Plants that move heavy parts between presses, machines and conveyors need a floor-standing six-axis industrial robot arm. People can't lift these parts, and a gantry would block the aisle. One robot must serve stations all round it, two shifts a day, in air with dust and oil mist.

Heavy tools are the customer's own and bolt to a standard flange. The robot also comes with a gripping hand for light parts. An existing control cabinet feeds it. When power fails, the arm must hold its load, and a person must be able to free one axis at a time. A failed motor on one of the three main axes must come off without parting the arm's joints.

| Need | Target or limit |
|---|---|
| Payload at the flange | 235 kg, centre up to 300 mm ahead of the flange, on its axis |
| Reach, swing axis to wrist centre | 2.55 m |
| Speed | main axes at least 80°/s, wrist axes at least 100°/s |
| Swing range | at least 300° in all |
| Repeatability at the wrist | 0.1 mm |
| Mass, without hand and floor fixings | at most 1,500 kg |
| Floor taken by the foot | at most 1,800 × 850 mm |
| Tool interface | ISO 9409-1, 160 mm circle, M12 |
| Cabinet supplies | 400 V for the motors, rated up to 16 A each; 24 V; RS-485 |
| Compressed air | 6 bar, brought to the upper arm |
| Hand | parts up to 5 kg |
| Volume | 300 a year |
| Cost to build, without cabinet | at most €35,000 |

## Design

**What 235 kg does to each joint**

The load weighs 235 × 9.81 = 2,305 N. I set the shoulder 490 mm ahead of the swing axis, make the lower arm 1,075 mm long, and put the wrist centre 965 mm forward of the elbow and 200 mm above it. Stretched out, that is 490 + 1,075 + 985 = 2,550 mm.

The flange stands 230 mm beyond the wrist centre, so the load's centre can be 530 mm from it. Axes 4 and 5 must then each hold 2,305 × 0.53 = 1,222 N m. The elbow sees 2,305 × 1.515 = 3.5 kN m, plus the upper arm's own weight. The shoulder sees 2,305 × 2.59 = 6.0 kN m from the load, and by estimate nearly as much again from the arm: 11.6 kN m in all.

That last figure decides the layout. A 26 N m motor through 251:1 gives about 5.3 kN m, so a bare drive would need more than twice the motor. A counterweight 585 mm behind the shoulder would have to be 8,100 / (9.81 × 0.585) = 1,410 kg, and the whole robot may weigh 1,500. I use a spring balancer.

It hangs on trunnions 585 mm behind the shoulder and pulls a crank pin 205 mm from the axis. Upright, the pin points at the trunnions, so the 19 kN pull has no lever. At 85° forward it pulls 41 kN on a 198 mm lever, which is 8.1 kN m. Going forward, the worst pose for the motor is in between. At 30° of lean the weights make about 8.0 kN m and the balancer 3.3, which leaves 4.7 of the 5.3. At the rear stop, with the load held forward, the balancer's 6.9 kN m less the weights' 2.1 leaves 4.8.

**Drives**

| Axis | Motor | Total ratio | Rated / peak, N m | Speed |
|---|---|---|---|---|
| 1 | 26 N m | 4 × 59 | 4,900 / 12,000 | 100°/s |
| 2 | 26 N m | 251 | 5,300 / 14,000 | 90°/s |
| 3 | 26 N m | 4 × 59 | 4,900 / 12,000 | 90°/s |
| 4 | 10 N m | 3.75 × 43 | 1,350 / 3,300 | 170°/s |
| 5 | 5.5 N m | 3.75 × 77 | 1,330 / 3,300 | 120°/s |
| 6 | 5.5 N m | 161 | 700 / 1,700 | 190°/s |

All six reducers are bought cycloidal units. Their own bearings carry the joint on axes 1, 2, 3 and 6; axes 4 and 5 have a second support. The cost aim makes axes 1 and 3 share one complete drive, and axes 4 and 5 share their wheel, idler and pinion. Three motor sizes serve six axes.

Axis 1 swings some 3,700 kg m² with the arm laden and stretched (estimated; the load alone is 235 × 3.08² = 2,229). Its peak torque reaches full speed in about half a second. A steel pin in the frame meets a lug on the base just past ±170°. The drive's peak puts 12,000 / 0.232 = 52 kN on the pin; it should yield at about 100 kN in a crash, and is then changed. Axes 2 and 3 stop on polyurethane buffers.

**A wrist that carries its own motors**

Motors 5 and 6 could sit behind the elbow and drive through nested shafts and bevel gears. That saves 13 kg at the wrist, or about 110 N m of the elbow's 4,900, and costs two more shafts and their play. I put both motors in the wrist.

Axis 4's motor stays at the elbow and turns the wrist through a hollow shaft inside a fixed forearm tube. If the roll reducer carried the forearm itself, its bearings would take 2,305 × 1.67 = 3.8 kN m. A crossed roller bearing 386 mm behind the wrist centre takes 2.1 kN m instead, and the reducer can be the same size as axis 5's. The shaft is 82 mm across with a 62 mm bore. One hub is shrunk on and the other clamped, so neither has play. Its 570 mm free length winds up by about 3 mrad under 1,222 N m; the controller has to correct for that.

The tool flange follows the standard and is held by fifteen M8 screws on an 84 mm circle. They grip with 15 × 24 kN × 0.15 × 0.042 m = 2,270 N m, against a peak of 1,700.

The hand has four fingers, rocked together by a bronze nut in a grooved steel spool on a stepper's lead screw. The screw's 2 mm lead locks itself, so the grip survives a power cut. At some 60 N a finger and a friction of 0.6 the pads slip at about 15 kg.

**Cables through turning joints**

A harness looped outside every joint would sweep the stations and wear through. Only axis 2, whose reducer is solid, is passed outside, in a sleeve. Axes 1 and 3 are hollow: a fixed steel tube with a 54 mm bore leads a 35 mm bundle through axis 1 and a 30 mm one through axis 3. The cables lie loose in it and twist. Behind the elbow the harness turns into the roll shaft and runs to the wrist. The 12 mm air hose follows it through axis 3 and ends at a coupling on the upper arm's gear case.

A pocket in the frame holds two boards. One reads the six resolvers and reports over RS-485. The other has six buttons, each of which frees one brake, and a key switch must first give them current. The cabinet's own 24 V would fail in a blackout and leave a pinned person held, so the switch is fed by a 24 V battery of 7 Ah. It comes with the robot, stands beside the cabinet and is kept charged from it; it isn't among the model's pieces yet.

**Iron, and how it is made**

The arm's stresses are low, so stiffness sets the sections. Aluminium has some 40% of ductile iron's stiffness. In the same outline it needs about 2.4 times the wall, weighs nearly as much, and costs more per kilogram. Welded steel needs a jig and stress relief for every piece. At 300 a year a pattern pays, so the base, pedestal, frame, arms, forearm tube, wrist and balancer housing are sand-cast in ductile iron. They have draft, cored rooms, and machining only at joints and seats. Except for the boards' lid, the covers are sand-cast A356, since they take none of the arm's load.

Gears are hobbed from 16MnCr5 and case-hardened. Their flanks aren't ground, so each tooth is 0.1 mm thin to allow for distortion. Shafts and pins are turned, sheet pieces laser-cut. The foot bolts through a deck into a 1,600 × 750 × 70 mm floor plate with four M36 anchors.

**Putting it together**

Axis 1 is built from the frame downward: reducer, cable tube, gears and motor, then pedestal and base, and the whole is set on the deck. The shoulder drive and lower arm follow. The balancer is closed in a press, hung on its crank pin and given its trunnions. The upper arm and the wrist are built on the bench. Two plugged ports in the elbow housing reach the clamp on the roll shaft.

Motors 1 to 3 are screwed on from outside. The geared ones draw their 65 mm pinion out through a 100 mm bore.

**Against the brief**

- Payload: not shown on rated torque until the arm's own weight is worked out; missed on axis 1's tilt in an emergency stop until the maker confirms the 26 kN m. The elbow keeps 4,900 − 3,492 = 1,408 N m for the upper arm's weight. Axes 4 and 5 keep 128 and 108 N m for the wrist's own weight and friction. The shoulder's balance and axis 1's steady tilt, 16 of 17 kN m, rest on estimated masses. The tilting moments that reducers 2, 5 and 6 can bear are to be confirmed.
- Reach: 2,546 mm at axis 2's limit of 85°, so met to the nearest centimetre, 4 mm under the nominal stretch.
- Speed: met for moves of some seconds; 90°/s is the slowest main axis, against 80, and 120°/s the slowest wrist axis, against 100. At 90°/s and its full 26 N m the shoulder motor gives 26 × 394 rad/s = 10 kW, against a mean rating of 5.5, so the duty cycle is to be tested.
- Swing: met, 340° of at least 300°.
- Repeatability: to be tested. Backlash in axis 1's spur gears alone allows 0.2 / 120 / 59 × 2,550 = 0.07 mm at the wrist.
- Mass: met by estimate, 1,350 kg of at most 1,500.
- Floor: met, 1,600 × 750 mm within 1,800 × 850.
- Tool flange and cabinet supplies: met by eleven M12 on a 160 mm circle, and by arm motors of at most 16 A at 400 V. The hand's stepper also needs a two-phase driver; the buyer has yet to say whether the cabinet has one, or it must be added.
- Air at 6 bar: the inlet and the elbow are rated for 10 bar; the ratings of the hose and the coupling are to be confirmed.
- Hand: met by estimate on dry parts, 15 kg against 5. At rest 5 kg needs a friction of 5 × 9.81 / 240 = 0.20; grip on oily parts is to be tested, and the pads grooved if it falls short.
- Holding without power: every arm motor has a spring brake; holding torque to be tested. Freeing one axis at a time: met by the six buttons, in a full blackout too, since the battery beside the cabinet feeds them. By its rating it gives the 0.8 A of the largest brake for 7 / 0.8 = 8.7 hours; it adds to the cost.
- Motor change: met on axes 1 to 3, with the arm propped, since the brake comes off with the motor. For axis 2 it must be tied down too, as the balancer lifts an empty arm that leans far forward or back.
- Two-shift life and sealing against dust and mist: to be tested. The power socket's terminals lie open to both through axis 1's cable tube and under a tail cover without a gasket; each gap needs a seal first.
- Cost: not costed, so the €35,000 isn't shown; the pieces have to be priced. Shared drives, iron castings and unground gear flanks serve it.

Weak spots that stay open:

- The reducer of axes 1 and 3 is asked for 4,900 N m and for 17 kN m of tilt, 26 for a moment, at 330 mm across and 53 kg. Units with these ratings tend to be larger, so a maker must confirm it. The laden arm tilts axis 1 with about 16 kN m, and 26 in an emergency stop, which leans on the bearings' reserve. Before release the maker must confirm those 26 kN m as a momentary load, since the unit alone holds the laden arm on its base; until then they count as missed. Failing that, axis 1 needs a larger reducer, with new seats in frame, pedestal and base, and no longer shares axis 3's drive. The model still has the shared reducer on axis 1.
- The balancer springs reach some 860 MPa at the front stop. The spring maker has to certify grade and peening. Both are wound the same way, so their coils can catch; the inner one should come from a spring works, wound to the left.
- The diamond pins hold only with ground r6 shanks.
- The brake board's six transistors must be ordered in their surface-mounting version.

design.py (build123d, millimetres) builds the pieces and their assembly, and ends with product, the parts list, where each made piece names the folder of its shop programs. Its other words: bodies: what moves as one, the first standing still; joins: how the copies of a body hold; joints: a tree, each at 0 in the pose drawn; loops: pins that close a linkage; couples: gears, screws, belts and cables; springs: their two ends; order: each copy with the way it comes from, and how far; show: about six seconds of the product at work; stands: false if it is held, hung or bolted down; mounted: what a wall, door or bench holds; yearly: how many are made in a year; spec: the ratings, loads, sizes and flows of such a product; drives: what moves each axis; tools: tool points with their payload; harnesses: wires and cables with their ends, holds and runs, cut to length. Part 1 of 5:

FILE: design.py
"""Six-axis industrial robot, 235 kg at 2.55 m, on a floor plate, with a four-finger hand."""

import math
from bisect import bisect
from collections import defaultdict, namedtuple
from functools import cache
from itertools import accumulate

from build123d import *

# In every link x points forward, y to the robot's left and z up.

PITCH = {3: 0.5, 4: 0.7, 5: 0.8, 6: 1, 8: 1.25, 10: 1.5, 12: 1.75, 16: 2, 20: 2.5, 24: 3, 36: 4}  # ISO 261
CAP_HEAD = {3: (5.5, 2.5), 4: (7, 3), 5: (8.5, 4), 6: (10, 5), 8: (13, 6), 10: (16, 8), 12: (18, 10), 16: (24, 14)}  # ISO 4762: head, key
HEX_HEAD = {6: (10, 4, 5.2), 10: (16, 6.4, 8.4), 24: (36, 15, 21.5), 36: (55, 22.5, 31)}  # ISO 4017 and 4032: flats, head, nut
DRAFT = 1.2
LEAN = math.tan(math.radians(DRAFT))
SLIP, EASY = 0.02, 0.1  # come off the radius of a spigot, and of a large one that is only turned or milled
TIGHT = 0.015  # goes on the radius of a pressed seat
SNUG = 0.008  # comes off the radius of an N7 seat for an outer ring that turns
NIP = 0.03  # a clamped ring is so much wider than its seat
GASKET_T, GASKET_SET, GASKET_BAND = 1, 0.8, 10  # as cut, as squeezed, and across
MEMBRANE_T, MEMBRANE_SET = 2, 1.6  # the board cover's gasket, through which the brake buttons are pressed
BONDED_SEAL = (10.7, 16, 1.5)  # bore, outside, thickness
SLOT_FLOAT = 1  # a dowel's room each way along its slot

# Like holes along a plane's z, from the height of their mouth to that of their end.
Holes = namedtuple("Holes", "plane spots d mouth end through pitch lead", defaults=(False, 0, 0))
CENTRE = ((0, 0),)


def drilled(plane, spots, d, mouth, end):
    return Holes(plane, tuple(spots), d, mouth, end, True)


def tapped(plane, spots, d, mouth, end, through=False, pitch=0):
    return Holes(plane, tuple(spots), d, mouth, end, through, pitch or PITCH[d])


def gauge_hole(at, out):
    """Reamed, one on each side of every joint: the two pins of a mastering gauge go into them at the axis's zero only"""
    return Holes(Plane(at, z_dir=out), CENTRE, 6, 1.5, -7)


def polar(r, angle, about=(0, 0)):
    return about[0] + r * math.cos(math.radians(angle)), about[1] + r * math.sin(math.radians(angle))


def circle(r, count, first=0, about=(0, 0)):
    return tuple(polar(r, first + 360 * k / count, about) for k in range(count))


def both_sides(*spots):
    return tuple((x, side * y) for x, y in spots for side in (1, -1))


def heading(a, b):
    return math.degrees(math.atan2(b[1] - a[1], b[0] - a[0]))


def dowel_slot(pair, d):
    """Of two dowels far apart the second stands in a slot that points at the first, so that their distance needn't be exact"""
    return tuple((*polar(side * SLOT_FLOAT, heading(*pair), pair[1]), d / 2 + SLIP) for side in (1, -1))


def symmetric(*discs):
    """An outline's corner circles (x, y, r), from those with y >= 0."""
    return (*discs, *((x, -y, r) for x, y, r in discs[::-1] if y))


def shifted(discs, by):
    return tuple((x + by[0], y + by[1], *rest) for x, y, *rest in discs)


def swung(discs, angle, about=(0, 0)):
    """Corner circles, turned through an angle and set down at a place."""
    return tuple((*polar(y, angle + 90, polar(x, angle, about)), r) for x, y, r in discs)


SHOULDER = (490, 535)  # from the carrier face of axis 1
LOWER_ARM, ELBOW_RISE, FOREARM, WRIST_TO_FLANGE = 1075, 200, 965, 230
POSE = {"swing": 15, "shoulder": 8, "elbow": -10, "roll": 0, "bend": 70, "twist": 0}
RANGE = {"swing": (-170, 170), "shoulder": (-65, 85), "elbow": (-180, 70), "roll": (-300, 300), "bend": (-120, 120), "twist": (-360, 360)}
RATIOS = {"swing": 59, "shoulder": 251, "elbow": 59, "roll": 43, "bend": 77, "twist": 161}  # of the reducers alone
# Rated and peak N m (motor x spur stage x reducer x 0.8 to 0.85), and the top speed in degrees a second
# The motors are wound to stay under 400 V at these speeds; their kW are the mean over a cycle, and a move of some seconds may take more
RATINGS = {"swing": (4900, 12000, 100), "shoulder": (5300, 14000, 90), "elbow": (4900, 12000, 90), "roll": (1350, 3300, 170), "bend": (1330, 3300, 120), "twist": (700, 1700, 190)}
SIDE = Plane.XZ  # a link seen from its right; heights on it run to the right
JOINT_SIDE = 205  # carrier faces of axes 2 and 3, to the right of the middle

# End stops of axes 2 and 3: a lug on the lower arm has a damper on each end, and a cast rib meets each of them squarely
STOP_LUGS = {"shoulder": (275, 78, (0, 0)), "elbow": (228, 270, (0, LOWER_ARM))}  # radius, angle, and the axis in the arm
DAMPER_D, DAMPER_H, DAMPER_STUD, OVERRUN = 50, 40, (10, 25), 1.5  # OVERRUN: degrees past the range at which a damper touches
LUG_HALF, LUG_TOP, LUG_FOOT, DAMPER_SIDE, RIB_FROM = 40, 145, 218, 172, 135  # the last four to the right of the middle


def stop_lug(axis):
    r, angle, about = STOP_LUGS[axis]
    return swung(symmetric((r + 24, LUG_HALF - 3, 3), (r - 24, LUG_HALF - 3, 3)), angle, about)


def damper_seats(axis):
    r, angle, about = STOP_LUGS[axis]
    return [Plane(SIDE.from_local_coords((*polar(LUG_HALF, way, polar(r, angle, about)), DAMPER_SIDE)), z_dir=SIDE.from_local_coords((*polar(1, way), -LEAN)))
            for way in (angle - 90, angle + 90)]


def stop_rib(axis, angle, side, about=(0, 0)):
    """The rib that the lug's damper on that side meets when the lug stands at that angle."""
    r, face = STOP_LUGS[axis][0], LUG_HALF + DAMPER_H - 2
    corners = ((r - 85, face + 12), (r + 16, face + 12), (r + 4, face + 38), (r - 135, face + 66))
    return swung([(x, side * y, 12) for x, y in corners[::side]], angle, about)


# Cycloidal reducers; z = 0 is the carrier's face, and the input comes from +z
Reducer = namedtuple("Reducer", "hub body flange nose flange_from flange_to back bore sun top crank grams")  # grams of case, carrier, input, disc, crank, bearing, seal
MAIN_REDUCER = Reducer(128, 142, 165, 10, 22, 52, 110, 62, 50, 130, 82, (12500, 20500, 4100, 5500, 600, 1650, 60))  # axes 1 and 3
# Stretched out and laden, the arm tilts axis 1 with 16 kN m, and with 26 in an emergency stop: 90 and 150 kN on each of its two taper roller bearings, which bear 340
SHOULDER_REDUCER = Reducer(150, 170, 197, 10, 22, 54, 120, 28, 24, 132, 80, (21500, 33500, 950, 10400, 1000, 2400, 70))
WRIST_REDUCER = Reducer(78, 95, 115, 8, 48, 68, 72, 52, 40, 88, 58, (5700, 4400, 1700, 1000, 170, 460, 30))  # axes 4 and 5
TWIST_REDUCER = Reducer(56, 70, 85, 6, 14, 30, 60, 19, 14, 73, 33, (2650, 2400, 150, 670, 100, 220, 20))
MAIN_CARRIER = tuple(p for k, p in enumerate(circle(114, 36)) if k % 12)  # 33 x M12
MAIN_DOWEL, MAIN_JACKS = circle(114, 3)[:1], circle(114, 3)[1:]
MAIN_CASE, MAIN_INPUT, TUBE_SCREWS = circle(154, 24, 7.5), circle(51, 8), circle(36.5, 3, 60)
SHOULDER_CARRIER, SHOULDER_DOWEL, SHOULDER_CASE = circle(112, 16, 11.25), circle(80, 1, 60), circle(184, 24, 7.5)
WRIST_CARRIER = tuple(p for a in (43, 60, 77) for p in circle(58, 3, a))
WRIST_CASE, WRIST_INPUT, WRIST_DOWELS = circle(106, 12, 15), circle(33.5, 6), circle(36, 2, 90)
TWIST_CARRIER, TWIST_CASE, TWIST_DOWEL = circle(42, 15, 12), circle(78, 12, 15), circle(22, 1)

RING_PINS, THROW = 40, 1.5
CARRIER_O_RING = {MAIN_REDUCER: 200, SHOULDER_REDUCER: 270, WRIST_REDUCER: 138, TWIST_REDUCER: 56}
REDUCER_CASE_HOLES = {MAIN_REDUCER: (MAIN_CASE, 11), SHOULDER_REDUCER: (SHOULDER_CASE, 13.5), WRIST_REDUCER: (WRIST_CASE, 9), TWIST_REDUCER: (TWIST_CASE, 6.6)}
REDUCER_CARRIER_HOLES = {
    MAIN_REDUCER: (tapped(Plane.XY, MAIN_CARRIER, 12, 0, 24, True), tapped(Plane.XY, TUBE_SCREWS, 5, 0, 12, True),
                   drilled(Plane.XY, MAIN_DOWEL, 12, 0, 15), drilled(Plane.XY, CENTRE, 60, 0, 40)),
    SHOULDER_REDUCER: (tapped(Plane.XY, SHOULDER_CARRIER, 16, 0, 26, True), drilled(Plane.XY, SHOULDER_DOWEL, 12, 0, 15)),
    WRIST_REDUCER: (drilled(Plane.XY, WRIST_CARRIER, 11, 0, 72), drilled(Plane.XY, WRIST_DOWELS, 8, 0, 10), drilled(Plane.XY, CENTRE, 50, 0, 30)),
    TWIST_REDUCER: (tapped(Plane.XY, TWIST_CARRIER, 8, 0, 17, True), drilled(Plane.XY, TWIST_DOWEL, 6, 0, 8), drilled(Plane.XY, CENTRE, 9, 0, 30))}
REDUCER_INPUT_HOLES = {MAIN_REDUCER: tapped(Plane.XY, MAIN_INPUT, 6, 130, 121, True), WRIST_REDUCER: tapped(Plane.XY, WRIST_INPUT, 5, 88, 78, True)}

# Servo motors, with the flanges and long shafts that robot makers order; z = 0 is the flange's face, the shaft points to -z
Motor = namedtuple("Motor", "side corner pilot circle screw flange stack length shaft shoulder tip key bore kg")
LARGE_MOTOR = Motor(170, 112, 100, 98, 12, 20, 175, 290, 28, 28, 56, (8, 7, 22), 0, 26)  # axes 1 to 3
MEDIUM_MOTOR = Motor(130, 82, 95, 72.5, 8, 22, 170, 275, 19, 36, 56, (6, 6, 16), 0, 13)  # axis 4
SMALL_MOTOR = Motor(100, 64, 70, 55, 6, 14, 105, 160, 19, 36, 56, (6, 6, 16), 9, 6.5)  # axes 5 and 6
SOCKET_H, SOCKET_REACH, SOCKET_PITCH = 22, 30, 40
SMALL_SOCKETS = {"power": ("Mini-Fit 2x2", (-14, 24), (12, 12)), "signal": ("Micro-Fit 2x6", (12, 24), (22, 10))}  # plug, place, size
ANVIL_WAYS = {LARGE_MOTOR: 28, MEDIUM_MOTOR: 22}  # a capped hole in the cover, through which an anvil backs the shaft as the pinion goes on
SMALL_SOCKET_H, SMALL_SEAT_R, SMALL_SEAT_RELIEF, SHAFT_RECESS = 8, 60, 8, (16, 12)  # the hollow shaft's rear end takes a seal and a bearing, or a cap

# Spur stages: module and teeth
# The flanks stay as hobbed and hardened, with backlash for what they move in the quench: the shop has no gear grinder
Gear = namedtuple("Gear", "module teeth")
MAIN_PINION, CENTRE_GEAR = Gear(2.5, 24), Gear(2.5, 96)
WRIST_PINION, IDLER, WHEEL = Gear(2, 24), Gear(2, 64), Gear(2, 90)
BACKLASH = 0.1
MAIN_MOTOR = (150, 0)
MAIN_MOTOR_Z, SHOULDER_MOTOR_Z, WRIST_MOTOR_Z, TWIST_MOTOR_Z = 180, 160, 48, 109
MOTOR_WASHER_T = 2.5  # ISO 7089 M12
GEAR_FACE = 80  # where the gear covers of axes 4 and 5 sit
ROLL_MOTOR_ANGLE, ROLL_MOTOR_OFFSET, IDLER_OFFSET, IDLER_TO_PINION = 8, 215, 154, 88
ROLL_MOTOR = polar(ROLL_MOTOR_OFFSET, 180 - ROLL_MOTOR_ANGLE)
ROLL_IDLER = polar(IDLER_OFFSET, 180 - ROLL_MOTOR_ANGLE - math.degrees(math.acos(
    (ROLL_MOTOR_OFFSET**2 + IDLER_OFFSET**2 - IDLER_TO_PINION**2) / (2 * ROLL_MOTOR_OFFSET * IDLER_OFFSET))))
BEND_IDLER, BEND_MOTOR = (-IDLER_OFFSET, 0), (-IDLER_OFFSET - IDLER_TO_PINION, 0)

# The reducers' planes, each in the link that holds its case
ELBOW_MOTOR_WAY = polar(1, 195)
SWING_DRIVE = Plane((0, 0, 0), (0, 1, 0), (0, 0, 1))
SHOULDER_DRIVE = Plane((SHOULDER[0], -JOINT_SIDE, SHOULDER[1]), (1, 0, 0), (0, 1, 0))
ELBOW_DRIVE = Plane((0, -JOINT_SIDE, 0), (ELBOW_MOTOR_WAY[0], 0, ELBOW_MOTOR_WAY[1]), (0, 1, 0))
ROLL_DRIVE = Plane((-175, 0, ELBOW_RISE), (0, -1, 0), (-1, 0, 0))
BEND_DRIVE = SIDE.offset(76)
BEND_OUTPUT = Plane(BEND_DRIVE.origin, (-1, 0, 0), BEND_DRIVE.z_dir)
TWIST_DRIVE = Plane((208, 0, 0), (0, -1, 0), (-1, 0, 0))

# The harness across: through axis 1, up to axis 3, into the board box, in the forearm, in the wrist; the air hose; a grommet's length
BASE_BUNDLE, TRUNK, BOX_BUNDLE, FOREARM_BUNDLE, WRIST_BUNDLE, HOSE, GROMMET = 35, 30, 19, 16, 8, 12, 18
CLIP_SCREW, CLIP_WALL, CLIP_LEG = 11, 3, 2  # P-clips: from the bore to the screw, the lined band, the two legs


def clip_screw(at, way, d):
    return polar(d / 2 + CLIP_SCREW, way + 90, at)


# Floor plate and deck
PLATE_T, DECK_T, PLATE_EDGE = 70, 40, 12
PLATE = symmetric((505, 275, 100), (-895, 275, 100))
DECK = symmetric((450, 60, 70), (270, 235, 75), (-60, 275, 65), (-370, 265, 65), (-770, 150, 70))
ANCHORS = both_sides((500, 268), (-890, 268))
FEET = (*both_sides((240, 232), (-45, 275), (-330, 262)), (445, 0), (-560, 0))
BASE_DOWELS = both_sides((95, 240))
BASE_SLOT = dowel_slot(BASE_DOWELS, 20)
PLATE_TOOLING = both_sides((200, 120), (-400, 120))
PLATE_HOLES = dict(anchors=drilled(Plane.XY, ANCHORS, 39, PLATE_T, 0), feet=tapped(Plane.XY, FEET, 24, PLATE_T, 28),
                   dowels=Holes(Plane.XY, BASE_DOWELS, 20, PLATE_T, 42), tooling=drilled(Plane.XY, PLATE_TOOLING, 9, PLATE_T, 0))
DECK_HOLES = dict(feet=drilled(Plane.XY, FEET, 26, DECK_T, 0), dowel=drilled(Plane.XY, BASE_DOWELS[:1], 20, DECK_T, 0),
                  tooling=drilled(Plane.XY, PLATE_TOOLING, 9, DECK_T, 0))

# Base; z = 0 is its underside
FOOT_T, BASE_WALL, BASE_TOP, TAIL_TOP, MOUND_TOP, HAUNCH_TOP, SPINE_TOP = 32, 14, 190, 105, 80, 100, 135
BASE_FOOT = symmetric((445, 0, 48), (425, 135, -45), (240, 232, 48), (-45, 275, 46), (-190, 345, -95), (-330, 262, 48), (-480, 175, 45))
BASE_MOUND = symmetric((300, 0, 105), (170, 85, 105), (0, 4, 224), (-440, 130, 70))
BASE_HAUNCH = symmetric((-205, 150, 48), (-500, 150, 38))
BASE_HAUNCH_ROOM, BASE_PASSAGE = symmetric((-205, 150, 56), (-425, 150, 48)), symmetric((-440, 100, 20), (-520, 100, 20))
BASE_SPINE = symmetric((-60, 70, 60), (-440, 95, 30))
BASE_NECK = ((0, 60), (196, 60), (192, 84), (171, 108), (168, 116), (166.4, BASE_TOP - 0.5), (165.9, BASE_TOP), (0, BASE_TOP))
BASE_NECK_ROOM = ((0, 50), (182, 50), (178, 76), (153, 104), (150, 150), (142, 158), (60, 158), (57, 200), (0, 200))
BASE_SCALLOP_R = 78
TAIL = symmetric((-508, 162, 36), (-756, 162, 36))
TAIL_DRAFT, TAIL_WALL = 2, 24
TAIL_SCREWS = both_sides((-530, 179), (-735, 179))
TAIL_FACE = Plane((TAIL[1][0] - TAIL[1][2], 0, 0), (0, -1, 0), (-1, 0, math.tan(math.radians(TAIL_DRAFT))))
PANEL, PANEL_Z, PANEL_T, PANEL_WINDOW = (300, 88), 55, 4, (256, 60)
PANEL_SCREWS = tuple((x, PANEL_Z + y) for x, y in both_sides((140, 30), (-140, 30)))
POWER_SOCKET, SIGNAL_SOCKET, AIR_INLET = (-45, PANEL_Z), (60, PANEL_Z), (108, PANEL_Z)
POWER_SCREWS = tuple((POWER_SOCKET[0] + x, PANEL_Z + y) for x, y in both_sides((65, 16), (-65, 16)))  # Han 24B
# End stop of axis 1: the frame's pin meets this lug. The drive's peak, 52 kN, leaves the pin straight; in a crash it yields at some 100 kN,
# takes up the 5 kJ of the laden arm in 50 mm, and is changed
STOP_CIRCLE, STOP_LUG_W = 232, 76
STOP_LUG = ((-54, 128, 6), (54, 128, 6), (49, 180, -30), (0, 218, 18), (-49, 180, -30))
BASE_LIFTS = ((both_sides((240, 100)), MOUND_TOP), (both_sides((-205, 168)), HAUNCH_TOP))  # four M20 swivel hoist rings carry the folded robot
LIFT_THREAD = 30
BASE_CLIP, EARTH_SCREW = ((-522, -65), 180), (-560, 70)
BASE_HOLES = dict(
    seats=Holes(Plane.XY, FEET, 50, FOOT_T + 6, FOOT_T), feet=drilled(Plane.XY, FEET, 26, FOOT_T, 0),
    foot_dowel=drilled(Plane.XY, BASE_DOWELS[:1], 20, 0, FOOT_T + 3), register=Holes(Plane.XY, CENTRE, 256, BASE_TOP, BASE_TOP - 5, lead=1),
    heads=Holes(Plane.XY, CENTRE, 252, 155, 162), bolts=drilled(Plane.XY, MAIN_CARRIER, 13.5, BASE_TOP - 5, 162),
    dowel=Holes(Plane.XY, MAIN_DOWEL, 12, BASE_TOP - 5, 170), cover=tapped(Plane.XY, TAIL_SCREWS, 6, TAIL_TOP, TAIL_TOP - 14),
    **{name: tapped(Plane.XY, spots, 20, top, top - LIFT_THREAD, True) for name, (spots, top) in zip(("front_lifts", "rear_lifts"), BASE_LIFTS)},
    clip=tapped(Plane.XY, [clip_screw(*BASE_CLIP, BASE_BUNDLE), EARTH_SCREW], 6, FOOT_T + 2, FOOT_T - 12), panel=tapped(TAIL_FACE, PANEL_SCREWS, 6, 0, -11))

# Pedestal; z = 0 is the base's top
PEDESTAL_H, PEDESTAL_RIBS = 100, 16
PEDESTAL_RIB = ((145, 0, 19), (169, 0, 13))
PEDESTAL_HOLES = dict(
    register=Holes(Plane.XY, CENTRE, 256, PEDESTAL_H, PEDESTAL_H - 5, lead=1), bolts=drilled(Plane.XY, MAIN_CARRIER, 13.5, PEDESTAL_H - 5, -5),
    upper_dowel=Holes(Plane.XY, MAIN_DOWEL, 12, PEDESTAL_H - 5, PEDESTAL_H - 20), lower_dowel=Holes(Plane.XY, MAIN_DOWEL, 12, -5, 10),
    drains=drilled(Plane.XY, circle(72, 4, 45), 9, 58, 40), gauge=gauge_hole((0, -180.5, 80), (0, -1, 0)))


def main_seat(plane, oil):
    """What the frame and the elbow housing both have for their hollow drive."""
    r, top = MAIN_REDUCER, MAIN_MOTOR_Z
    return dict(
        flange=Holes(plane, CENTRE, 2 * r.flange + 6, r.flange_to - 10, r.flange_to), case=Holes(plane, CENTRE, 2 * r.body, r.flange_to, 78, lead=1),
        case_screws=tapped(plane, MAIN_CASE, 10, r.flange_to, r.flange_to + 18), bearing=Holes(plane, CENTRE, 100, 155, 177, lead=1),
        neck=Holes(plane, CENTRE, 80, 177, top + 9), bracket_seat=Holes(plane, (BRACKET_SEAT,), 104, top + 9, top),
        motor_seat=Holes(plane, (MAIN_MOTOR,), 228, top + 9, top), motor=Holes(plane, (MAIN_MOTOR,), LARGE_MOTOR.pilot, top, 120, lead=1),
        motor_screws=tapped(plane, circle(LARGE_MOTOR.circle, 4, 45, MAIN_MOTOR), 12, top, top - 16),
        bracket=tapped(plane, BRACKET_SCREWS, 6, top, top - 11), oil_seats=Holes(plane, oil, 20, top + 9, top - 6),
        oil=tapped(plane, oil, 12, top - 6, 154, True, 1.5))


MAIN_ROOM = ((0, 0), (171, 0), (170, 44), (166, 48), (138, 48), (138, 73), (143, 78), (160, 80), (168, 88), (168, 130), (143, 155), (0, 155))
BRACKET_SCREWS, BRACKET_SEAT, BRACKET_X = ((11, -62), (11, -86)), (22, -62), (-13, 40)
BRACKET_T, BRACKET_LEG, BRACKET_H, BRACKET_CLIP_Z = 4, BASE_BUNDLE / 2 + CLIP_WALL, 150, 140
BRACKET_CLIP_HOLE = drilled(SIDE, [clip_screw((0, BRACKET_CLIP_Z), -90, BASE_BUNDLE)], 6.6, BRACKET_LEG, BRACKET_LEG + BRACKET_T)

# Frame; z = 0 is the carrier face of axis 1
FRAME_FACE, WEB_BACK, DRUM_BACK, DRUM_R = 45, 70, 197, 242  # to the right of the middle
PLATFORM_Z = (118, 188)
PLATFORM = ((520, -45, 40), (490, 62, 45), (60, 200, 72), (-95, 190, 72), (-140, -45, 65), (-235, -215, -100), (-90, -420, 40), (-30, -420, 40), (470, -250, 50))
SKIRT = ((0, 0, 186), (-165, -45, 26), (0, -2, 185), (165, -45, 26))
PINION_POCKET_R, PINION_POCKET_Z = 66, 107  # the wall and floor round the pinion of motor 1
STOP_BOSS, STOP_BOSS_Z, STOP_SOCKET, STOP_GROOVE = ((150, 0, 58), (STOP_CIRCLE, 0, 54)), 30, 90, 45
CRANK_R, CRANK_ANGLE, TRUNNION_DISTANCE = 205, 191.5, 585  # upright, the crank points at the trunnion
TRUNNION = polar(TRUNNION_DISTANCE, CRANK_ANGLE, SHOULDER)
BALANCER_SIDE, CHEEK_GAP, CHEEK_T, CHEEK_PAD_R, CHEEK_PAD_H = 265, 285, 42, 29, 3
FRAME_WEB = ((-115, 165, 35), (505, 166, 42), (*SHOULDER, DRUM_R + 3), (-90, 495, 60))
FRAME_EAR = ((400, 720, 60), (500, 740, 60), (452, 812, 34))
FRAME_COLUMN = ((255, 172, 45), (503, 168, 40), (*SHOULDER, DRUM_R))
FRAME_POCKET = ((258, 215, 22), (530, 215, 22), (576, 298, 18), (*SHOULDER, -226), (268, 420, 16))
FRONT_STOP, REAR_STOP = (stop_rib("shoulder", STOP_LUGS["shoulder"][1] - end + side * OVERRUN, side, SHOULDER) for end, side in zip(RANGE["shoulder"][::-1], (-1, 1)))
FRAME_WINDOW = ((24, 218, 28), (88, 218, 28), (78, 440, 36), (24, 440, 28))
FRAME_RECESS, RECESS_DEPTH = ((-118, 308, 10), (-48, 308, 10), (-48, 456, 10), (-118, 456, 10)), 28
FRAME_RIM, FRAME_BOSS = ((-139, 180, 10), (-139, 500, 10)), (497, 206)
NEAR_CHEEK = ((-118, 170, 24), (-60, 170, 24), (-42, 300, 24), (-42, 462, 24), (-122, 462, 24))
FAR_CHEEK = ((-92, 163, 34), (-32, 163, 34), (*TRUNNION, 58))
# The buttress leads the balancer's pull from the far cheek along the platform's edge
BUTTRESS_LINE = Plane((-30, -440, 0), (500, 170, 0), (170, -500, 0))
BUTTRESS, BUTTRESS_T = ((0, 174, 12), (430, 174, 12), (430, 182, 12), (0, 392, 12)), 22
BOARD_BOX, BOX_FACE, BOX_FLOOR, BOX_WALL = (340, 258), 70, -30, 14  # the pocket's middle; its face and floor, to the left
BOX, BOX_GLAND = symmetric((107, 50, 20), (-107, 50, 20)), (30, 280)
BOX_SCREWS = both_sides((114, 58), (0, 62), (-114, 58))
MEASURING_BOARD, BRAKE_BOARD, BOARD_T = (170, 90), (140, 56), 1.6
BATTERY_HOLES = ((40.3, -28.6), (67.3, -28.6), (53.8, -6.3))  # for a holder MPD BA9VPC
MEASURING_SCREWS, BRAKE_SCREWS = both_sides((79, 39), (0, 39), (-79, 39)), both_sides((64, 22), (0, 22), (-64, 22))
LID, LID_CORNER, LID_T = (248, 136), 16, 2
BRAKE_BUTTONS, BRAKE_BOARD_AT, STANDOFF = tuple((18 * k - 45, -10) for k in range(6)), (25, -20), 10
FRAME_CLIPS = (((110, 585), 64), ((444, 797), 40))  # the bundle's middle and heading, behind the web
NEAR_CHEEK_FACE, FAR_CHEEK_FACE = BALANCER_SIDE - CHEEK_GAP / 2 - CHEEK_T, BALANCER_SIDE + CHEEK_GAP / 2 + CHEEK_T
TRUNNION_SCREWS, RING_SCREWS, SHOULDER_OIL = circle(30, 3), circle(191, 8, 22.5), circle(145, 2, 90)
RING = (172, 210, 8)
SUMP = (0, 90)  # the drain plug of axis 1
SHOULDER_GAUGE = 140  # the angle of the gauge holes of axis 2
FRAME_HOLES = dict(
    **main_seat(SWING_DRIVE, ((10, 95),)), drains=drilled(Plane.XY, ((290, 115), (200, -250), (-130, 195)), 9, PLATFORM_Z[1], 165),
    stop=Holes(Plane.XY, ((STOP_CIRCLE, 0),), 50, STOP_BOSS_Z, STOP_BOSS_Z + STOP_SOCKET, lead=2),
    stop_screw=tapped(Plane.YZ, [(0, STOP_BOSS_Z + STOP_GROOVE)], 10, STOP_CIRCLE + 53, STOP_CIRCLE + 24, True),
    swing_gauge=gauge_hole((0, -187, 30), (0, -1, 0)),
    shoulder_gauge=gauge_hole(SIDE.from_local_coords((*polar(239.5, SHOULDER_GAUGE, SHOULDER), 165)), SIDE.from_local_coords(polar(1, SHOULDER_GAUGE))),
    web_lifts=tapped(SIDE, ((227, 599), (520, 752)), 16, FRAME_FACE, FRAME_FACE + 28), boss_lift=tapped(SIDE, [FRAME_BOSS], 16, -10, 18),
    sump_seat=Holes(SIDE, (SUMP,), 20, -189, -184), sump=tapped(SIDE, [SUMP], 12, -184, -166, True, 1.5),
    shoulder_flange=Holes(SHOULDER_DRIVE, CENTRE, 400, 44, 54), shoulder_case=Holes(SHOULDER_DRIVE, CENTRE, 340, 54, 82, lead=1),
    shoulder_screws=tapped(SHOULDER_DRIVE, SHOULDER_CASE, 12, 54, 75), shoulder_motor=Holes(SHOULDER_DRIVE, CENTRE, 100, SHOULDER_MOTOR_Z, 134, lead=1),
    shoulder_motor_screws=tapped(SHOULDER_DRIVE, circle(LARGE_MOTOR.circle, 4, 45), 12, SHOULDER_MOTOR_Z, SHOULDER_MOTOR_Z - 16),
    shoulder_oil_seats=Holes(SHOULDER_DRIVE, SHOULDER_OIL, 20, SHOULDER_MOTOR_Z + 4, 154),
    shoulder_oil=tapped(SHOULDER_DRIVE, SHOULDER_OIL, 12, 154, 133, True, 1.5),
    ring=tapped(SHOULDER_DRIVE, RING_SCREWS, 6, SHOULDER_MOTOR_Z, SHOULDER_MOTOR_Z - 14),
    near_seat=Holes(SIDE, (TRUNNION,), 82, FRAME_FACE + RECESS_DEPTH, NEAR_CHEEK_FACE), near_bore=Holes(SIDE, (TRUNNION,), 40, NEAR_CHEEK_FACE, NEAR_CHEEK_FACE + CHEEK_T + 1, lead=1),
    near_screws=tapped(SIDE, circle(30, 3, 0, TRUNNION), 8, NEAR_CHEEK_FACE, NEAR_CHEEK_FACE + 14),
    far_bore=Holes(SIDE, (TRUNNION,), 40, FAR_CHEEK_FACE, FAR_CHEEK_FACE - CHEEK_T - 1, lead=1),
    far_screws=tapped(SIDE, circle(30, 3, 0, TRUNNION), 8, FAR_CHEEK_FACE, FAR_CHEEK_FACE - 14),
    box=tapped(SIDE, [(BOARD_BOX[0] + x, BOARD_BOX[1] + z) for x, z in BOX_SCREWS], 5, -BOX_FACE, 11 - BOX_FACE),
    board=tapped(SIDE, [(BOARD_BOX[0] + x, BOARD_BOX[1] + z) for x, z in MEASURING_SCREWS], 3, -BOX_FLOOR, 8 - BOX_FLOOR),
    gland=drilled(Plane.YZ, [BOX_GLAND], 44, BOARD_BOX[0] - 128, BOARD_BOX[0] - 109),
    clips=tapped(SIDE, [clip_screw(*c, TRUNK) for c in FRAME_CLIPS], 6, FRAME_FACE, WEB_BACK, True))

# Balancer; the origin is its trunnion axis, x points to the crank pin
CRANK = polar(CRANK_R, CRANK_ANGLE)
CRANK_WEB = ((0, 0, 228), (*CRANK, 52))
CRANK_POSED = polar(CRANK_R, CRANK_ANGLE - POSE["shoulder"], SHOULDER)
ROD_OUT = math.dist(TRUNNION, CRANK_POSED)
ROD_TRAVEL = [round(math.dist(TRUNNION, polar(CRANK_R, CRANK_ANGLE - lean, SHOULDER)) - ROD_OUT) + spare for lean, spare in ((0, -1), (RANGE["shoulder"][1], 1))]
BALANCER_REAR, BALANCER_NOSE, BALANCER_HALF, SPRING_SEAT = -505, 190, 140, 130
BALANCER_ROWS = ((BALANCER_REAR, -126, 126, -146, 146, 4.5, 0), (-200, -126, 126, -146, 146, 4.5, 0), (40, -126, 126, -142, 142, 4, 0),
                 (125, -124, 124, -130, 130, 3, 0), (150, -112, 112, -114, 114, 2.4, 0))
BALANCER_FLANGE = symmetric((75, 95, 62), (-75, 95, 62))
BALANCER_SCREWS, BALANCER_BOSS, BALANCER_RIB = both_sides((88, 112), (-88, 112), (0, 134)), (-405, -10), ((-325, 65, 13), (-215, 65, 13))
# The springs pull with 19 kN upright and 41 kN at the front stop; that leaves motor 2 under 5300 N m in every pose, empty or with the load 300 mm off the flange
# They are shot-peened, and the inner one is short enough to stand straight without a guide
# A spring works would wind the inner one to the left; the shop winds to the right only
SPRINGS = {"outer": (26, 220, 11.5, 875), "inner": (20, 156, 14.5, 760)}  # wire, outside, coils, free length
SPRING_GRADE = "60SiCrV7 EN 10089, quenched and tempered, 1700 MPa"
EYE_SHANK, EYE_T, EYE_BEARING_W, CRANK_BOSS = 95, 40, 28, 242
EYE = symmetric((0, 0, 51), (-62, 42, -20), (4 - EYE_SHANK, 18, 4))
EYE_HOLES = dict(bearing=Holes(Plane.XY, CENTRE, 80 - 2 * TIGHT, EYE_T / 2, -EYE_BEARING_W / 2, lead=1), lip=Holes(Plane.XY, CENTRE, 72, -EYE_BEARING_W / 2, -EYE_T / 2 - 0.5),
                 rod=tapped(Plane.YZ, CENTRE, 24, -EYE_SHANK, 36 - EYE_SHANK, pitch=2))
BALANCER_HOLES = dict(
    mouth=Holes(Plane.YZ, CENTRE, 228, BALANCER_REAR, BALANCER_REAR + 32, lead=1), cap=tapped(Plane.YZ, BALANCER_SCREWS, 10, BALANCER_REAR, BALANCER_REAR + 18),
    nose=drilled(Plane.YZ, CENTRE, 44, BALANCER_NOSE + 1, 104), right=drilled(SIDE, CENTRE, 44, BALANCER_HALF, 110), left=drilled(SIDE, CENTRE, 44, -BALANCER_HALF, -110),
    plug=tapped(SIDE, [BALANCER_BOSS], 12, -136, -114, True, 1.5), far_plug=tapped(SIDE, [BALANCER_BOSS], 12, 136, 114, True, 1.5),
    vents=drilled(Plane.YZ, circle(79, 4, 45), 8, 150, SPRING_SEAT - 1))
BALANCER_CAP_HOLES = dict(heads=Holes(Plane.XY, BALANCER_SCREWS, 18, 43, 30), screws=drilled(Plane.XY, BALANCER_SCREWS, 11, 30, 0),
                          jacks=tapped(Plane.XY, both_sides((0, 56)), 12, 58, 46, True))  # vents; two screws in them hold the piston while the balancer is changed

# Lower arm; the origin is on axis 2. Rows: height, rear, front, right, left, fullness, parting
ARM_PARTING, ARM_FACE, ARM_RELIEF, HUB_FACE, HUB_BOSS_R, ARM_WALL = 235, 200, 204, 335, 152, 11
ARM_ROWS = tuple((*row, -ARM_PARTING) for row in (
    (-175, -135, 225, -322, -208, (5, 4)), (40, -140, 246, -326, -196, (5, 4)), (160, -140, 275, -340, -168, (5, 3.6)),
    (340, -128, 296, -385, -155, (5, 3)), (560, -118, 284, -392, -155, (5, 3)), (760, -128, 254, -368, -155, (5, 3)),
    (920, -172, 228, -336, -172, (5, 3.6)), (1050, -204, 210, -326, -196, (5, 4)), (1282, -205, 205, -322, -208, (5, 4))))
ARM_ENDS = (180, 205)  # radii of the two barrels
ARM_HUBS = (((0, 0), 316, 165), ((0, LOWER_ARM), 271, 143))  # middle, relief, flange
ARM_WINDOW = ((128, 530, 38), (150, 735, 42), (92, 735, 42))
ARM_VENTS, ARM_PORT = ((222, 455), (50, 430)), (-50, 660)
VENT_BOSS = ((0, 358), (14, 358), (12, 379), (11, 380), (0, 380))  # a flat for the drill, where the far wall slopes at the front vent
ARM_CLIP, ARM_CLIP_SEAT, ARM_EARTH = ((120, 695), 90), 335, (158, 690)
HUB_SCREWS = circle(141, 6)
DAMPER_THREADS = [tapped(seat, CENTRE, DAMPER_STUD[0], 0, -DAMPER_STUD[1] - 3) for axis in STOP_LUGS for seat in damper_seats(axis)]
SHOULDER_OUTPUT = Plane((0, -JOINT_SIDE, 0), (1, 0, 0), (0, 1, 0))
ELBOW_OUTPUT = Plane((0, -JOINT_SIDE, LOWER_ARM), (1, 0, 0), (0, 1, 0))
ARM_HOLES = dict(
    lower_register=Holes(SHOULDER_OUTPUT, CENTRE, 300, 5, 0, lead=1), upper_register=Holes(ELBOW_OUTPUT, CENTRE, 256, 5, 0, lead=1),
    heads=Holes(SIDE, tuple(h[0] for h in ARM_HUBS), 254, ARM_PARTING + 5, ARM_PARTING),
    covers=Holes(SIDE, tuple(h[0] for h in ARM_HUBS), 310, HUB_FACE + 8, HUB_FACE),
    lower_bolts=drilled(SHOULDER_OUTPUT, SHOULDER_CARRIER, 17.5, 0, -34), upper_bolts=drilled(ELBOW_OUTPUT, MAIN_CARRIER, 13.5, 0, -34),
    lower_dowel=Holes(SHOULDER_OUTPUT, SHOULDER_DOWEL, 12, 0, -15), upper_dowel=Holes(ELBOW_OUTPUT, MAIN_DOWEL, 12, 0, -15),
    jacks=tapped(ELBOW_OUTPUT, MAIN_JACKS, 12, 0, -34, True),
    cover_screws=tapped(SIDE, [(x, z + h[0][1]) for h in ARM_HUBS for x, z in HUB_SCREWS], 6, HUB_FACE, HUB_FACE - 12),
    crank_head=Holes(SIDE, (CRANK,), 57, ARM_RELIEF, ARM_RELIEF + 2), crank=Holes(SIDE, (CRANK,), 45, ARM_RELIEF + 2, CRANK_BOSS + 1, lead=0.5),
    shoulder_gauge=gauge_hole(SIDE.from_local_coords((*polar(227.5, SHOULDER_GAUGE), 222)), SIDE.from_local_coords(polar(1, SHOULDER_GAUGE))),
    elbow_gauge=gauge_hole((0, -250, LOWER_ARM + ARM_ENDS[1] + 0.5), (0, 0, 1)),
    near_vents=drilled(SIDE, ARM_VENTS, 28, 150, 210), far_vents=drilled(SIDE, ARM_VENTS, 11, 395, 330),
    clip=tapped(SIDE, [clip_screw(*ARM_CLIP, TRUNK), ARM_EARTH], 6, ARM_CLIP_SEAT, ARM_CLIP_SEAT + 13))

# Elbow housing; the origin is on axis 3. Profiles are (radius, x) about the forearm's line
COLLAR = 315
TUBE_LINE = Plane((0, 0, ELBOW_RISE), (0, 1, 0), (1, 0, 0))
ARM_TUBE = ((0, -240), (137, -240), (135, -222), (123, -198), (113, -170), (101, -120), (99, 20), (99, 255), (111, 272), (111, COLLAR - 6), (105, COLLAR), (0, COLLAR))
ARM_TUBE_ROOM = ((0, -270), (112, -270), (112, -227), (91, -227), (91, -202), (99, -197), (99, -178), (88, -165), (87, 270), (70, 288), (56, 288), (56, 330), (0, 330))
ELBOW_DRUM_R, ELBOW_LOBE_R, ELBOW_RECESS, ELBOW_SUNK = 208, 136, 22, ((0, 0, 172), (*MAIN_MOTOR, 123))
UPPER_STOP, LOWER_STOP = (stop_rib("elbow", STOP_LUGS["elbow"][1] + end + side * OVERRUN, side) for end, side in zip(RANGE["elbow"], (-1, 1)))
CLAMP_SCREWS, CLAMP_SEAT, PORT_SEAT = ((52, -49), (52, -83)), 18, 110  # the drive hub's two screws are reached through plugged ports
CLAMP_PORTS = tuple((ROLL_DRIVE.origin.X - z, ELBOW_RISE + y) for y, z in CLAMP_SCREWS)
GEAR_CASE = ((0, 0, 145), (0, 95, 90), (*ROLL_IDLER, 88), (*ROLL_MOTOR, 88))
GEAR_CASE_SCREWS = (*(polar(134, a) for a in range(-108, 73, 36)), polar(148, 108), *(polar(78, a, ROLL_IDLER) for a in (72, 120)),
                    *(polar(77, a, ROLL_MOTOR) for a in (120, 180, 243)), (-183, -67), (-113, -97))
HOOD_SCREWS = (polar(136, -97), polar(136, -25), polar(136, 26), polar(81, 65, (0, 95)), polar(79, 100, ROLL_IDLER),
               polar(79, 160, ROLL_MOTOR), polar(79, 226, ROLL_MOTOR))
GEAR_CASE_DOWELS, CABLE_PASSAGE = (polar(133, 13), polar(77, 205, ROLL_MOTOR)), (0, 146)
COLLAR_SCREWS, COLLAR_DOWEL = circle(84, 12, 15), circle(84, 1, -90)
TOP_CLIPS, FIN_T = (((95, 312), 0), ((-105, 326), 0)), 9
SIDE_CLIP, SIDE_CLIP_SEAT = ((232, 200), 90), 106
GUIDE_POSTS, GUIDE_SEAT, GUIDE_H, GUIDE_ROD, GUIDE_ROD_D, GUIDE_THREAD = (293, 583), 105, 48, 320, 8, 6
AIR_OUTLET, ELBOW_FITTING = (-235, -82), (30, 20)
AIR_LOBE = ((*AIR_OUTLET, 19), (AIR_OUTLET[0] + 8, -35, 28))
ELBOW_HOLES = dict(
    **main_seat(ELBOW_DRIVE, ((-65, -85), (-100, -20))),
    roll_flange=Holes(ROLL_DRIVE, CENTRE, 234, GEAR_FACE, 48), roll_case=Holes(ROLL_DRIVE, CENTRE, 190, 48, 21, lead=1),
    roll_screws=tapped(ROLL_DRIVE, WRIST_CASE, 8, 48, 31), roll_motor=Holes(ROLL_DRIVE, (ROLL_MOTOR,), MEDIUM_MOTOR.pilot, GEAR_FACE, 43),
    roll_motor_seat=Holes(ROLL_DRIVE, (ROLL_MOTOR,), 2 * MEDIUM_MOTOR.corner + 2, WRIST_MOTOR_Z - 10, WRIST_MOTOR_Z),
    roll_motor_screws=tapped(ROLL_DRIVE, circle(MEDIUM_MOTOR.circle, 4, 45, ROLL_MOTOR), 8, WRIST_MOTOR_Z, WRIST_MOTOR_Z + 16),
    port_seats=Holes(SIDE, CLAMP_PORTS, 33, PORT_SEAT + 2, PORT_SEAT), ports=tapped(SIDE, CLAMP_PORTS, 27, PORT_SEAT, 55, True, 2),
    gauge=gauge_hole((0, -170, 188), (0, 0, 1)),
    idler=Holes(ROLL_DRIVE, (ROLL_IDLER,), 16, GEAR_FACE, 69.5), idler_screw=tapped(ROLL_DRIVE, [ROLL_IDLER], 8, 69.5, 54),
    cover=tapped(ROLL_DRIVE, GEAR_CASE_SCREWS, 6, GEAR_FACE, GEAR_FACE - 14), cover_dowels=Holes(ROLL_DRIVE, GEAR_CASE_DOWELS, 6, GEAR_FACE, GEAR_FACE - 10),
    passage=Holes(ROLL_DRIVE, (CABLE_PASSAGE,), 30, GEAR_FACE, 36),
    collar=Holes(TUBE_LINE, CENTRE, 120, COLLAR, COLLAR - 28, lead=1), collar_screws=tapped(TUBE_LINE, COLLAR_SCREWS, 10, COLLAR, COLLAR - 21.5),
    collar_dowel=Holes(TUBE_LINE, COLLAR_DOWEL, 8, COLLAR, COLLAR - 10),
    post_seat=Holes(Plane.XY, ((GUIDE_POSTS[0], 0),), 24, ELBOW_RISE + 112, ELBOW_RISE + GUIDE_SEAT),
    post=tapped(Plane.XY, [(GUIDE_POSTS[0], 0)], GUIDE_THREAD, ELBOW_RISE + GUIDE_SEAT, ELBOW_RISE + GUIDE_SEAT - 10),
    top_clips=tapped(SIDE, [clip_screw(*c, FOREARM_BUNDLE) for c in TOP_CLIPS], 6, -FIN_T, FIN_T, True),
    side_clip=tapped(SIDE, [clip_screw(*SIDE_CLIP, FOREARM_BUNDLE)], 6, -SIDE_CLIP_SEAT, 12 - SIDE_CLIP_SEAT))
GEAR_COVER_H, HOOD_DOME = 40, ((0, 10, 104),)
GEAR_COVER_ROOM = ((0, 0, 119), (*ROLL_IDLER, 71), (*ROLL_MOTOR, 66))
GEAR_COVER_SLOT = dowel_slot(GEAR_CASE_DOWELS, 6)
ROLL_COVER_HOLES = dict(
    screws=drilled(Plane.XY, GEAR_CASE_SCREWS, 6.6, 0, GEAR_COVER_H), dowel=Holes(Plane.XY, GEAR_CASE_DOWELS[:1], 6, 0, 7),
    heads=Holes(Plane.XY, GEAR_CASE_SCREWS, 11, GEAR_COVER_H, GEAR_COVER_H - 6.5), hood=tapped(Plane.XY, HOOD_SCREWS, 6, GEAR_COVER_H, GEAR_COVER_H - 14),
    passage=Holes(Plane.XY, (CABLE_PASSAGE,), 30, GEAR_COVER_H, -0.5), seal=Holes(Plane.XY, CENTRE, 72, GEAR_COVER_H, 28, lead=1),
    oil=tapped(Plane.XY, ((0, -105), (-110, 100)), 12, GEAR_COVER_H, 28, True, 1.5),
    air=tapped(Plane.XY, [AIR_OUTLET], 16, GEAR_COVER_H, 0, True, 1.5))

# Forearm; z = 0 is the collar's face
TUBE_END, ROLL_BEARING_Z, RING_END = 248, 252, 290
FOREARM_OUTSIDE = ((59, -8), (60 - EASY, -7), (60 - EASY, 0), (95, 0), (96, 1), (96, 15.5), (95.5, 16), (73, 16), (73, 21), (70, 27), (70, 180), (88, 226), (88, 232),
                   (107.5, 232), (108, 232.5), (108, TUBE_END), (90 - EASY, TUBE_END), (90 - EASY, 251), (89, ROLL_BEARING_Z))
FOREARM_INSIDE = ((50, -8), (50, 10), (58, 30), (58, 140), (62, 170), (62, 182), (75, 222), (78, ROLL_BEARING_Z))
BELL_SCREWS = circle(99, 12, 15)
FOREARM_HOLES = dict(rear=drilled(Plane.XY, COLLAR_SCREWS, 11, 0, 16), dowel=Holes(Plane.XY, COLLAR_DOWEL, 8, 0, 10.5),
                     front=drilled(Plane.XY, BELL_SCREWS, 9, TUBE_END, 232))
# The roll shaft has no play: the roll hub is shrunk on, and the slit drive hub is clamped on; each grips with some 5000 N m.
# The keys (DIN 6885, of a size that the tube's wall can take) clock the hubs and back the grip up
SHAFT_LENGTH, SHAFT_KEY, SHAFT_KEY_DEPTH, SHAFT_KEYS_Z, HUB_KEYWAYS = 769.6, (14, 9, 63), 5.5, (45, 730), (87.6, 14)
SHAFT_SEAT, SHRINK, ROLL_HUB_Z = 100, 0.045, 192  # SHRINK goes on the radius
CLAMP_R, CLAMP_END, CLAMP_SLIT, CROSS_SLIT, CROSS_SLIT_PATH, CROSS_SLIT_D = 72, -100, 8, (-28, -22), (97, 30, 120), 125  # the path: radius, start and sweep
SHIM_T, INNER_SHIM, OUTER_SHIM = 0.5, (60.2, 68), (81, 89.8)  # picked in steps of 0.025 to suit the roll bearing's rings as measured
HUB_BOLTS, HUB_DOWEL = tuple(p for k, p in enumerate(circle(50, 12)) if k % 6), circle(52, 1)

# Wrist housing; the origin is the wrist's centre
WRIST_REAR = COLLAR + ROLL_BEARING_Z + 25 - FOREARM
FORK_HALF, THROAT, NEAR_CHEEK_Y, SEAL_TRACK, SEAL_SHOULDER = 91, -176, 105, 67.5, -354.5
WRIST_ROWS = ((-357, -104, 104, -104, 104, 2, 0), (-325, -120, 103, -99, 99, 2.6, 0), (-265, -140, 102, -94, 94, 4, 0), (-150, -142, 102, -91, 91, 5, 0))
WRIST_ROOM_ROWS = ((-342, -80, 78, -82, 82, 2.2, 0), (-300, -108, 86, -84, 84, 3, 0), (-250, -118, 88, -82, 82, 4, 0), (-188, -118, 88, -80, 80, 4, 0))
GEAR_CHEEK = symmetric((0, 0, 136), (-190, 300, -196), (-250, 0, 88))
CABLE_CHEEK = ((0, 0, 99), (-250, 0, 88))
MOTOR_POCKET = symmetric((34, 34, 20), (-34, 34, 20))
BEND_COVER_SCREWS = (polar(127, 0), *both_sides(polar(127, 40), polar(127, 80), (-63, 116.5), (-165, 95), polar(79, 90, (-250, 0)), polar(79, 150, (-250, 0))))
CABLE_COVER_SCREWS = ((78, 0), *both_sides((-90, 72), (-255, 67)))
MOTOR_WINDOW = shifted(symmetric((34.5, 34, 20), (-54, 34, 20)), BEND_MOTOR)
SLEEVE_SCREWS, CHEEK_CLIP, EYE_BOLT, BEND_OIL = circle(50, 4, 45), ((-112, 0), 0), (-300, 0), (0, -142)
WRIST_HOLES = dict(
    flange=Holes(BEND_DRIVE, CENTRE, 234, GEAR_FACE, 48), case=Holes(BEND_DRIVE, CENTRE, 190, 48, 14, lead=1),
    screws=tapped(BEND_DRIVE, WRIST_CASE, 8, 48, 31), motor=Holes(BEND_DRIVE, (BEND_MOTOR,), SMALL_MOTOR.pilot, GEAR_FACE, 43),
    motor_seat=Holes(BEND_DRIVE, (BEND_MOTOR,), 2 * SMALL_SEAT_R + 2, WRIST_MOTOR_Z - SMALL_SEAT_RELIEF, WRIST_MOTOR_Z),
    motor_screws=tapped(BEND_DRIVE, circle(SMALL_MOTOR.circle, 4, 45, BEND_MOTOR), 6, WRIST_MOTOR_Z, WRIST_MOTOR_Z + 13),
    idler=Holes(BEND_DRIVE, (BEND_IDLER,), 16, GEAR_FACE, 69.5), idler_screw=tapped(BEND_DRIVE, [BEND_IDLER], 8, 69.5, 54),
    cover=tapped(BEND_DRIVE, BEND_COVER_SCREWS, 6, GEAR_FACE, GEAR_FACE - 11),
    sleeve=Holes(SIDE, CENTRE, 86, -NEAR_CHEEK_Y, 1 - FORK_HALF, lead=1),
    sleeve_screws=tapped(SIDE, [*SLEEVE_SCREWS, clip_screw(*CHEEK_CLIP, WRIST_BUNDLE)], 6, -NEAR_CHEEK_Y, 1 - FORK_HALF, True),
    cable_cover=tapped(SIDE, CABLE_COVER_SCREWS, 6, -NEAR_CHEEK_Y, 7.5 - NEAR_CHEEK_Y),
    register=Holes(Plane.YZ, CENTRE, 120, WRIST_REAR, WRIST_REAR + 5, lead=0.5), hub=tapped(Plane.YZ, HUB_BOLTS, 10, WRIST_REAR + 5, -341, True),
    dowel=Holes(Plane.YZ, HUB_DOWEL, 6, WRIST_REAR + 5, WRIST_REAR + 15), passage=Holes(Plane.YZ, CENTRE, 64, WRIST_REAR + 5, -341, lead=1),
    oil_seat=Holes(Plane.XY, (BEND_OIL,), 20, 137, 134), oil=tapped(Plane.XY, [BEND_OIL], 12, 134, 116, True, 1.5),
    drain_seat=Holes(Plane.XY, (BEND_OIL,), 20, -137, -134), drain=tapped(Plane.XY, [BEND_OIL], 12, -134, -116, True, 1.5),
    roll_gauge=gauge_hole((-348, 0, -102.5), (0, 0, -1)), bend_gauge=gauge_hole((0, 99, -99), (0, 0, -1)),
    vents=tapped(Plane.YZ, both_sides((0, 22)), 12, THROAT + 1, -189, True, 1.5),
    eye_seat=Holes(Plane.XY, (EYE_BOLT,), 30, 100, 94), eye=tapped(Plane.XY, [EYE_BOLT], 10, 94, 80, True))

# Tilting body; x runs along axis 6
TILT_REAR, TILT_FRONT, BARREL_R, BARREL_SIDES = -62, 203, 86, (-79, 88)
TILT_NECK = ((0, 40), (70, 40), (72.5, 96), (84, 122), (85, 160), (94, 172), (94, 198), (90, TILT_FRONT), (0, TILT_FRONT))
TILT_ROWS = ((TILT_REAR, -67, 85, -69, 69, 6, 0), (40, -67, 85, -69, 69, 6, 0), (100, -69, 76, -70, 70, 4.5, 0), (135, -70, 70, -70, 70, 2.6, 0))
CAP_SCREWS, TWIST_OIL, MOTOR_CLIP = both_sides((-18, 61), (36, 61)), (136, 0), ((13, -28), -90)
MOTOR_CLIP_THREAD = tapped(Plane.XY, [clip_screw(*MOTOR_CLIP, WRIST_BUNDLE)], 6, SMALL_MOTOR.length, SMALL_MOTOR.length - 12, True)

TILT_HOLES = dict(
    flange=Holes(TWIST_DRIVE, CENTRE, 173, 5, 30), case=Holes(TWIST_DRIVE, CENTRE, 140, 30, 63, lead=1),
    screws=tapped(TWIST_DRIVE, TWIST_CASE, 6, 30, 41), motor=Holes(TWIST_DRIVE, CENTRE, SMALL_MOTOR.pilot, 88, TWIST_MOTOR_Z + 5),
    motor_seat=Holes(TWIST_DRIVE, CENTRE, 2 * SMALL_SEAT_R + 2, TWIST_MOTOR_Z + SMALL_SEAT_RELIEF, TWIST_MOTOR_Z),
    motor_screws=tapped(TWIST_DRIVE, circle(SMALL_MOTOR.circle, 4, 45), 6, TWIST_MOTOR_Z, TWIST_MOTOR_Z - 13),
    bend_gauge=gauge_hole((0, 72, -BARREL_R), (0, 0, -1)), twist_gauge=gauge_hole((141, 0, -84.5), (0, 0, -1)),
    register=Holes(BEND_DRIVE, CENTRE, 156, 3, 0, lead=0.5), carrier=tapped(BEND_OUTPUT, WRIST_CARRIER, 10, 0, -15.5),
    dowels=Holes(BEND_DRIVE, WRIST_DOWELS, 8, 0, -10.5), bearing=Holes(SIDE, CENTRE, 100, -88, -78, lead=0.5), cable=Holes(SIDE, CENTRE, 94, -78, -52),
    oil_seat=Holes(Plane.XY, (TWIST_OIL,), 20, 86, 81), oil=tapped(Plane.XY, [TWIST_OIL], 12, 81, 65, True, 1.5),
    cap=tapped(Plane.YZ, CAP_SCREWS, 5, TILT_REAR, TILT_REAR + 10))
TOOL_SCREWS, TOOL_DOWEL, TOOL_RECESS, FLANGE_T = circle(80, 12)[1:], circle(80, 1), 8, 22  # ISO 9409-1-160-11-M12: 200 h8, recess 100 H7, dowel 12 H7
FLANGE_HOLES = dict(
    heads=Holes(Plane.XY, TWIST_CARRIER, 14, -TOOL_RECESS, -16), screws=drilled(Plane.XY, TWIST_CARRIER, 9, -16, -FLANGE_T), gauge=gauge_hole((100, 0, -16), (1, 0, 0)),
    carrier_dowel=drilled(Plane.XY, TWIST_DOWEL, 6, -TOOL_RECESS, -FLANGE_T), tool=tapped(Plane.XY, TOOL_SCREWS, 12, 0, -25, True), dowel=Holes(Plane.XY, TOOL_DOWEL, 12, 0, -14))

# Cast covers; z = 0 is the joint face. rim: the width of a flat flange, if there is one; seat: across the cut face under each screw's head;
# pocket: across the recess round that head, if it is cast
Cover = namedtuple("Cover", "outline rim height edge draft wall screws screw grip seat pocket", defaults=(0,))
SPOT_FACE = 1.5  # deep, in a flange or a pocket's floor
TAIL_COVER = Cover(tuple((x, y, r - 3) for x, y, r in TAIL), 0, 52, 22, 8, 5, TAIL_SCREWS, 6, 8, 12)
HUB_COVER = Cover(((0, 0, 151),), 19, 22, 20, 40, 5, HUB_SCREWS, 6, 6, 11)
HOOD = Cover(tuple((x, y, r - 1) for x, y, r in GEAR_CASE), 17, 135, 55, 3, 5, HOOD_SCREWS, 6, 8, 11)
BEND_COVER = Cover(GEAR_CHEEK, 0, 34, 18, 14, 5, BEND_COVER_SCREWS, 6, 7, 11, 20)
CABLE_COVER = Cover(CABLE_CHEEK, 0, 38, 16, 8, 4, CABLE_COVER_SCREWS, 6, 29 - GASKET_SET, 12)
MOTOR_CAP = Cover(symmetric((52, 36, 31), (-34, 36, 31)), 0, 50, 22, 6, 4, CAP_SCREWS, 5, 8, 14)

# Hand; z = 0 is the tool flange's face. Pivots are (radius, z)
# Each finger presses with some 60 N, enough for parts of 5 kg; the screw locks itself. The 235 kg are the flange's rating
FINGERS, LINK_W, FORK_W, FORK_SLOT, PIVOT_SEAT = 4, 20, 32, 20.4, 7.97
PALM_Z, PALM_TOP, PALM_CEILING = 40, 100, 88
INNER_ROOT, OUTER_ROOT, INNER_TIP, OUTER_TIP = (62, 142), (108, 130), (46, 235), (82, 224)
LEVER, FINGER_SWING, SCREW_LEAD = 34, 44, 2
LEVER_NOSE = polar(LEVER, 180 + FINGER_SWING / 2, INNER_ROOT)
SPOOL_TRAVEL = 2 * (INNER_ROOT[1] - LEVER_NOSE[1])
FINGERTIP = ((*INNER_TIP, 12), (*OUTER_TIP, 12), (62, 272, 12), (34, 322, 14), (28, 280, 8))
KNUCKLE = ((52, PALM_TOP + 3, 3), (108, PALM_TOP + 3, 3), (*OUTER_ROOT, 13), (*INNER_ROOT, 13))
INNER_LINK = ((*INNER_ROOT, 12), (*INNER_TIP, 11), (43, 146, -5), (*polar(11.7, 68, LEVER_NOSE), -3.5), (*LEVER_NOSE, 8), (*polar(11.7, -24, LEVER_NOSE), -3.5))
OUTER_LINK = ((*OUTER_ROOT, 11), (108, 178, 11), (*OUTER_TIP, 11))
KNUCKLE_FLOOR, FINGERTIP_FLOOR = 114, 252
PAD, PAD_AT = (28, 40, 3), (20, 301)
PALM_BOLTS, GUIDE_PINS, STEPPER_SCREWS, KNUCKLE_SCREWS = circle(129, 8, 22.5), circle(27, 2, 45), circle(33.3, 4), ((64, 0), (94, 0))  # NEMA 23
STEPPER_THREADS = tapped(Plane.XY, circle(33.3, 4, 45), 5, 0, -10, True)
KNUCKLE_SPOTS = tuple(p for x, _ in KNUCKLE_SCREWS for p in circle(x, FINGERS))
KNUCKLE_THREADS = tapped(Plane.XZ, KNUCKLE_SCREWS, 6, -PALM_TOP, -KNUCKLE_FLOOR, True)

# Turned pieces: outside and bore as (radius, z), z rising
Turned = namedtuple("Turned", "outside inside", defaults=((),))


def bore(r, z0, z1, lead=0.5):
    return (r + lead, z0), (r, z0 + lead), (r, z1 - lead), (r + lead, z1)


CABLE_TUBE = Turned(((42, -5), (42, 0), (30 - SLIP, 0), (30 - SLIP, 177), (29.2, 179)), bore(27, -5, 179, 1))
ROLL_TUBE = Turned(((34, -2), (34, 0), (25 + TIGHT, 0), (25 + TIGHT, 16), (25 - SLIP, 17), (25 - SLIP, 124), (24.2, 126)), bore(22, -2, 126, 1))  # its collar is caught behind the roll shaft
CENTRE_GEAR_BLANK = Turned(((122.5, 128), (122.5, 148), (43, 148), (43, 156), (40 + TIGHT, 156), (40 + TIGHT, 165.5), (39.5, 166)), ((58.5, 128), (58, 128.5), (58, 130), (32, 130), (32, 166)))
MAIN_PINION_BLANK = Turned(((32.5, -56), (32.5, -28)), bore(14 - TIGHT, -56, -28))
WRIST_PINION_BLANK = Turned(((26, -56), (26, -36)), bore(9.5 - TIGHT, -56, -36))
WHEEL_BLANK = Turned(((92, 86), (92, 102)), ((40.5, 86), (40, 86.5), (40, 88), (26, 88), (26, 102)))
IDLER_BLANK = Turned(((66, 86), (66, 102), (31, 102), (27, 106)), ((18.5, 86), (18.5, 88), (21 - SNUG, 88), (21 - SNUG, 105.5), (21.5, 106)))
IDLER_GROOVE = (20, 22.25, 100, 101.85)  # for a circlip DIN 472 42 x 1.75: radii and heights
IDLER_CIRCLIP = (1.75, 4.1, 5.9, 7.1, 2.5)  # thickness, width, lugs, gap, plier holes
IDLER_PIN = Turned(((7.5, 70), (8 - SLIP / 2, 70.5), (8 - SLIP / 2, 80), (13, 80), (13, 88), (10, 88), (10, 99.4), (9.5, 99.9)), ((4.25, 70), (4.25, 99.9)))
STOP_PIN = Turned(((23.5, -STOP_SOCKET), (25 - 2 * SLIP, 1.5 - STOP_SOCKET), (25 - 2 * SLIP, 15), (19, 70), (19, 118), (17, 120)))
STOP_PIN_GROOVE = (23, 26, -STOP_GROOVE - 5.5, -STOP_GROOVE + 5.5)  # for its set screw: radii and heights
TRUNNION_PIN = Turned(((38, -8), (39, -7), (39, 0), (20 - SLIP, 0), (20 - SLIP, 65), (19, 66.5)))
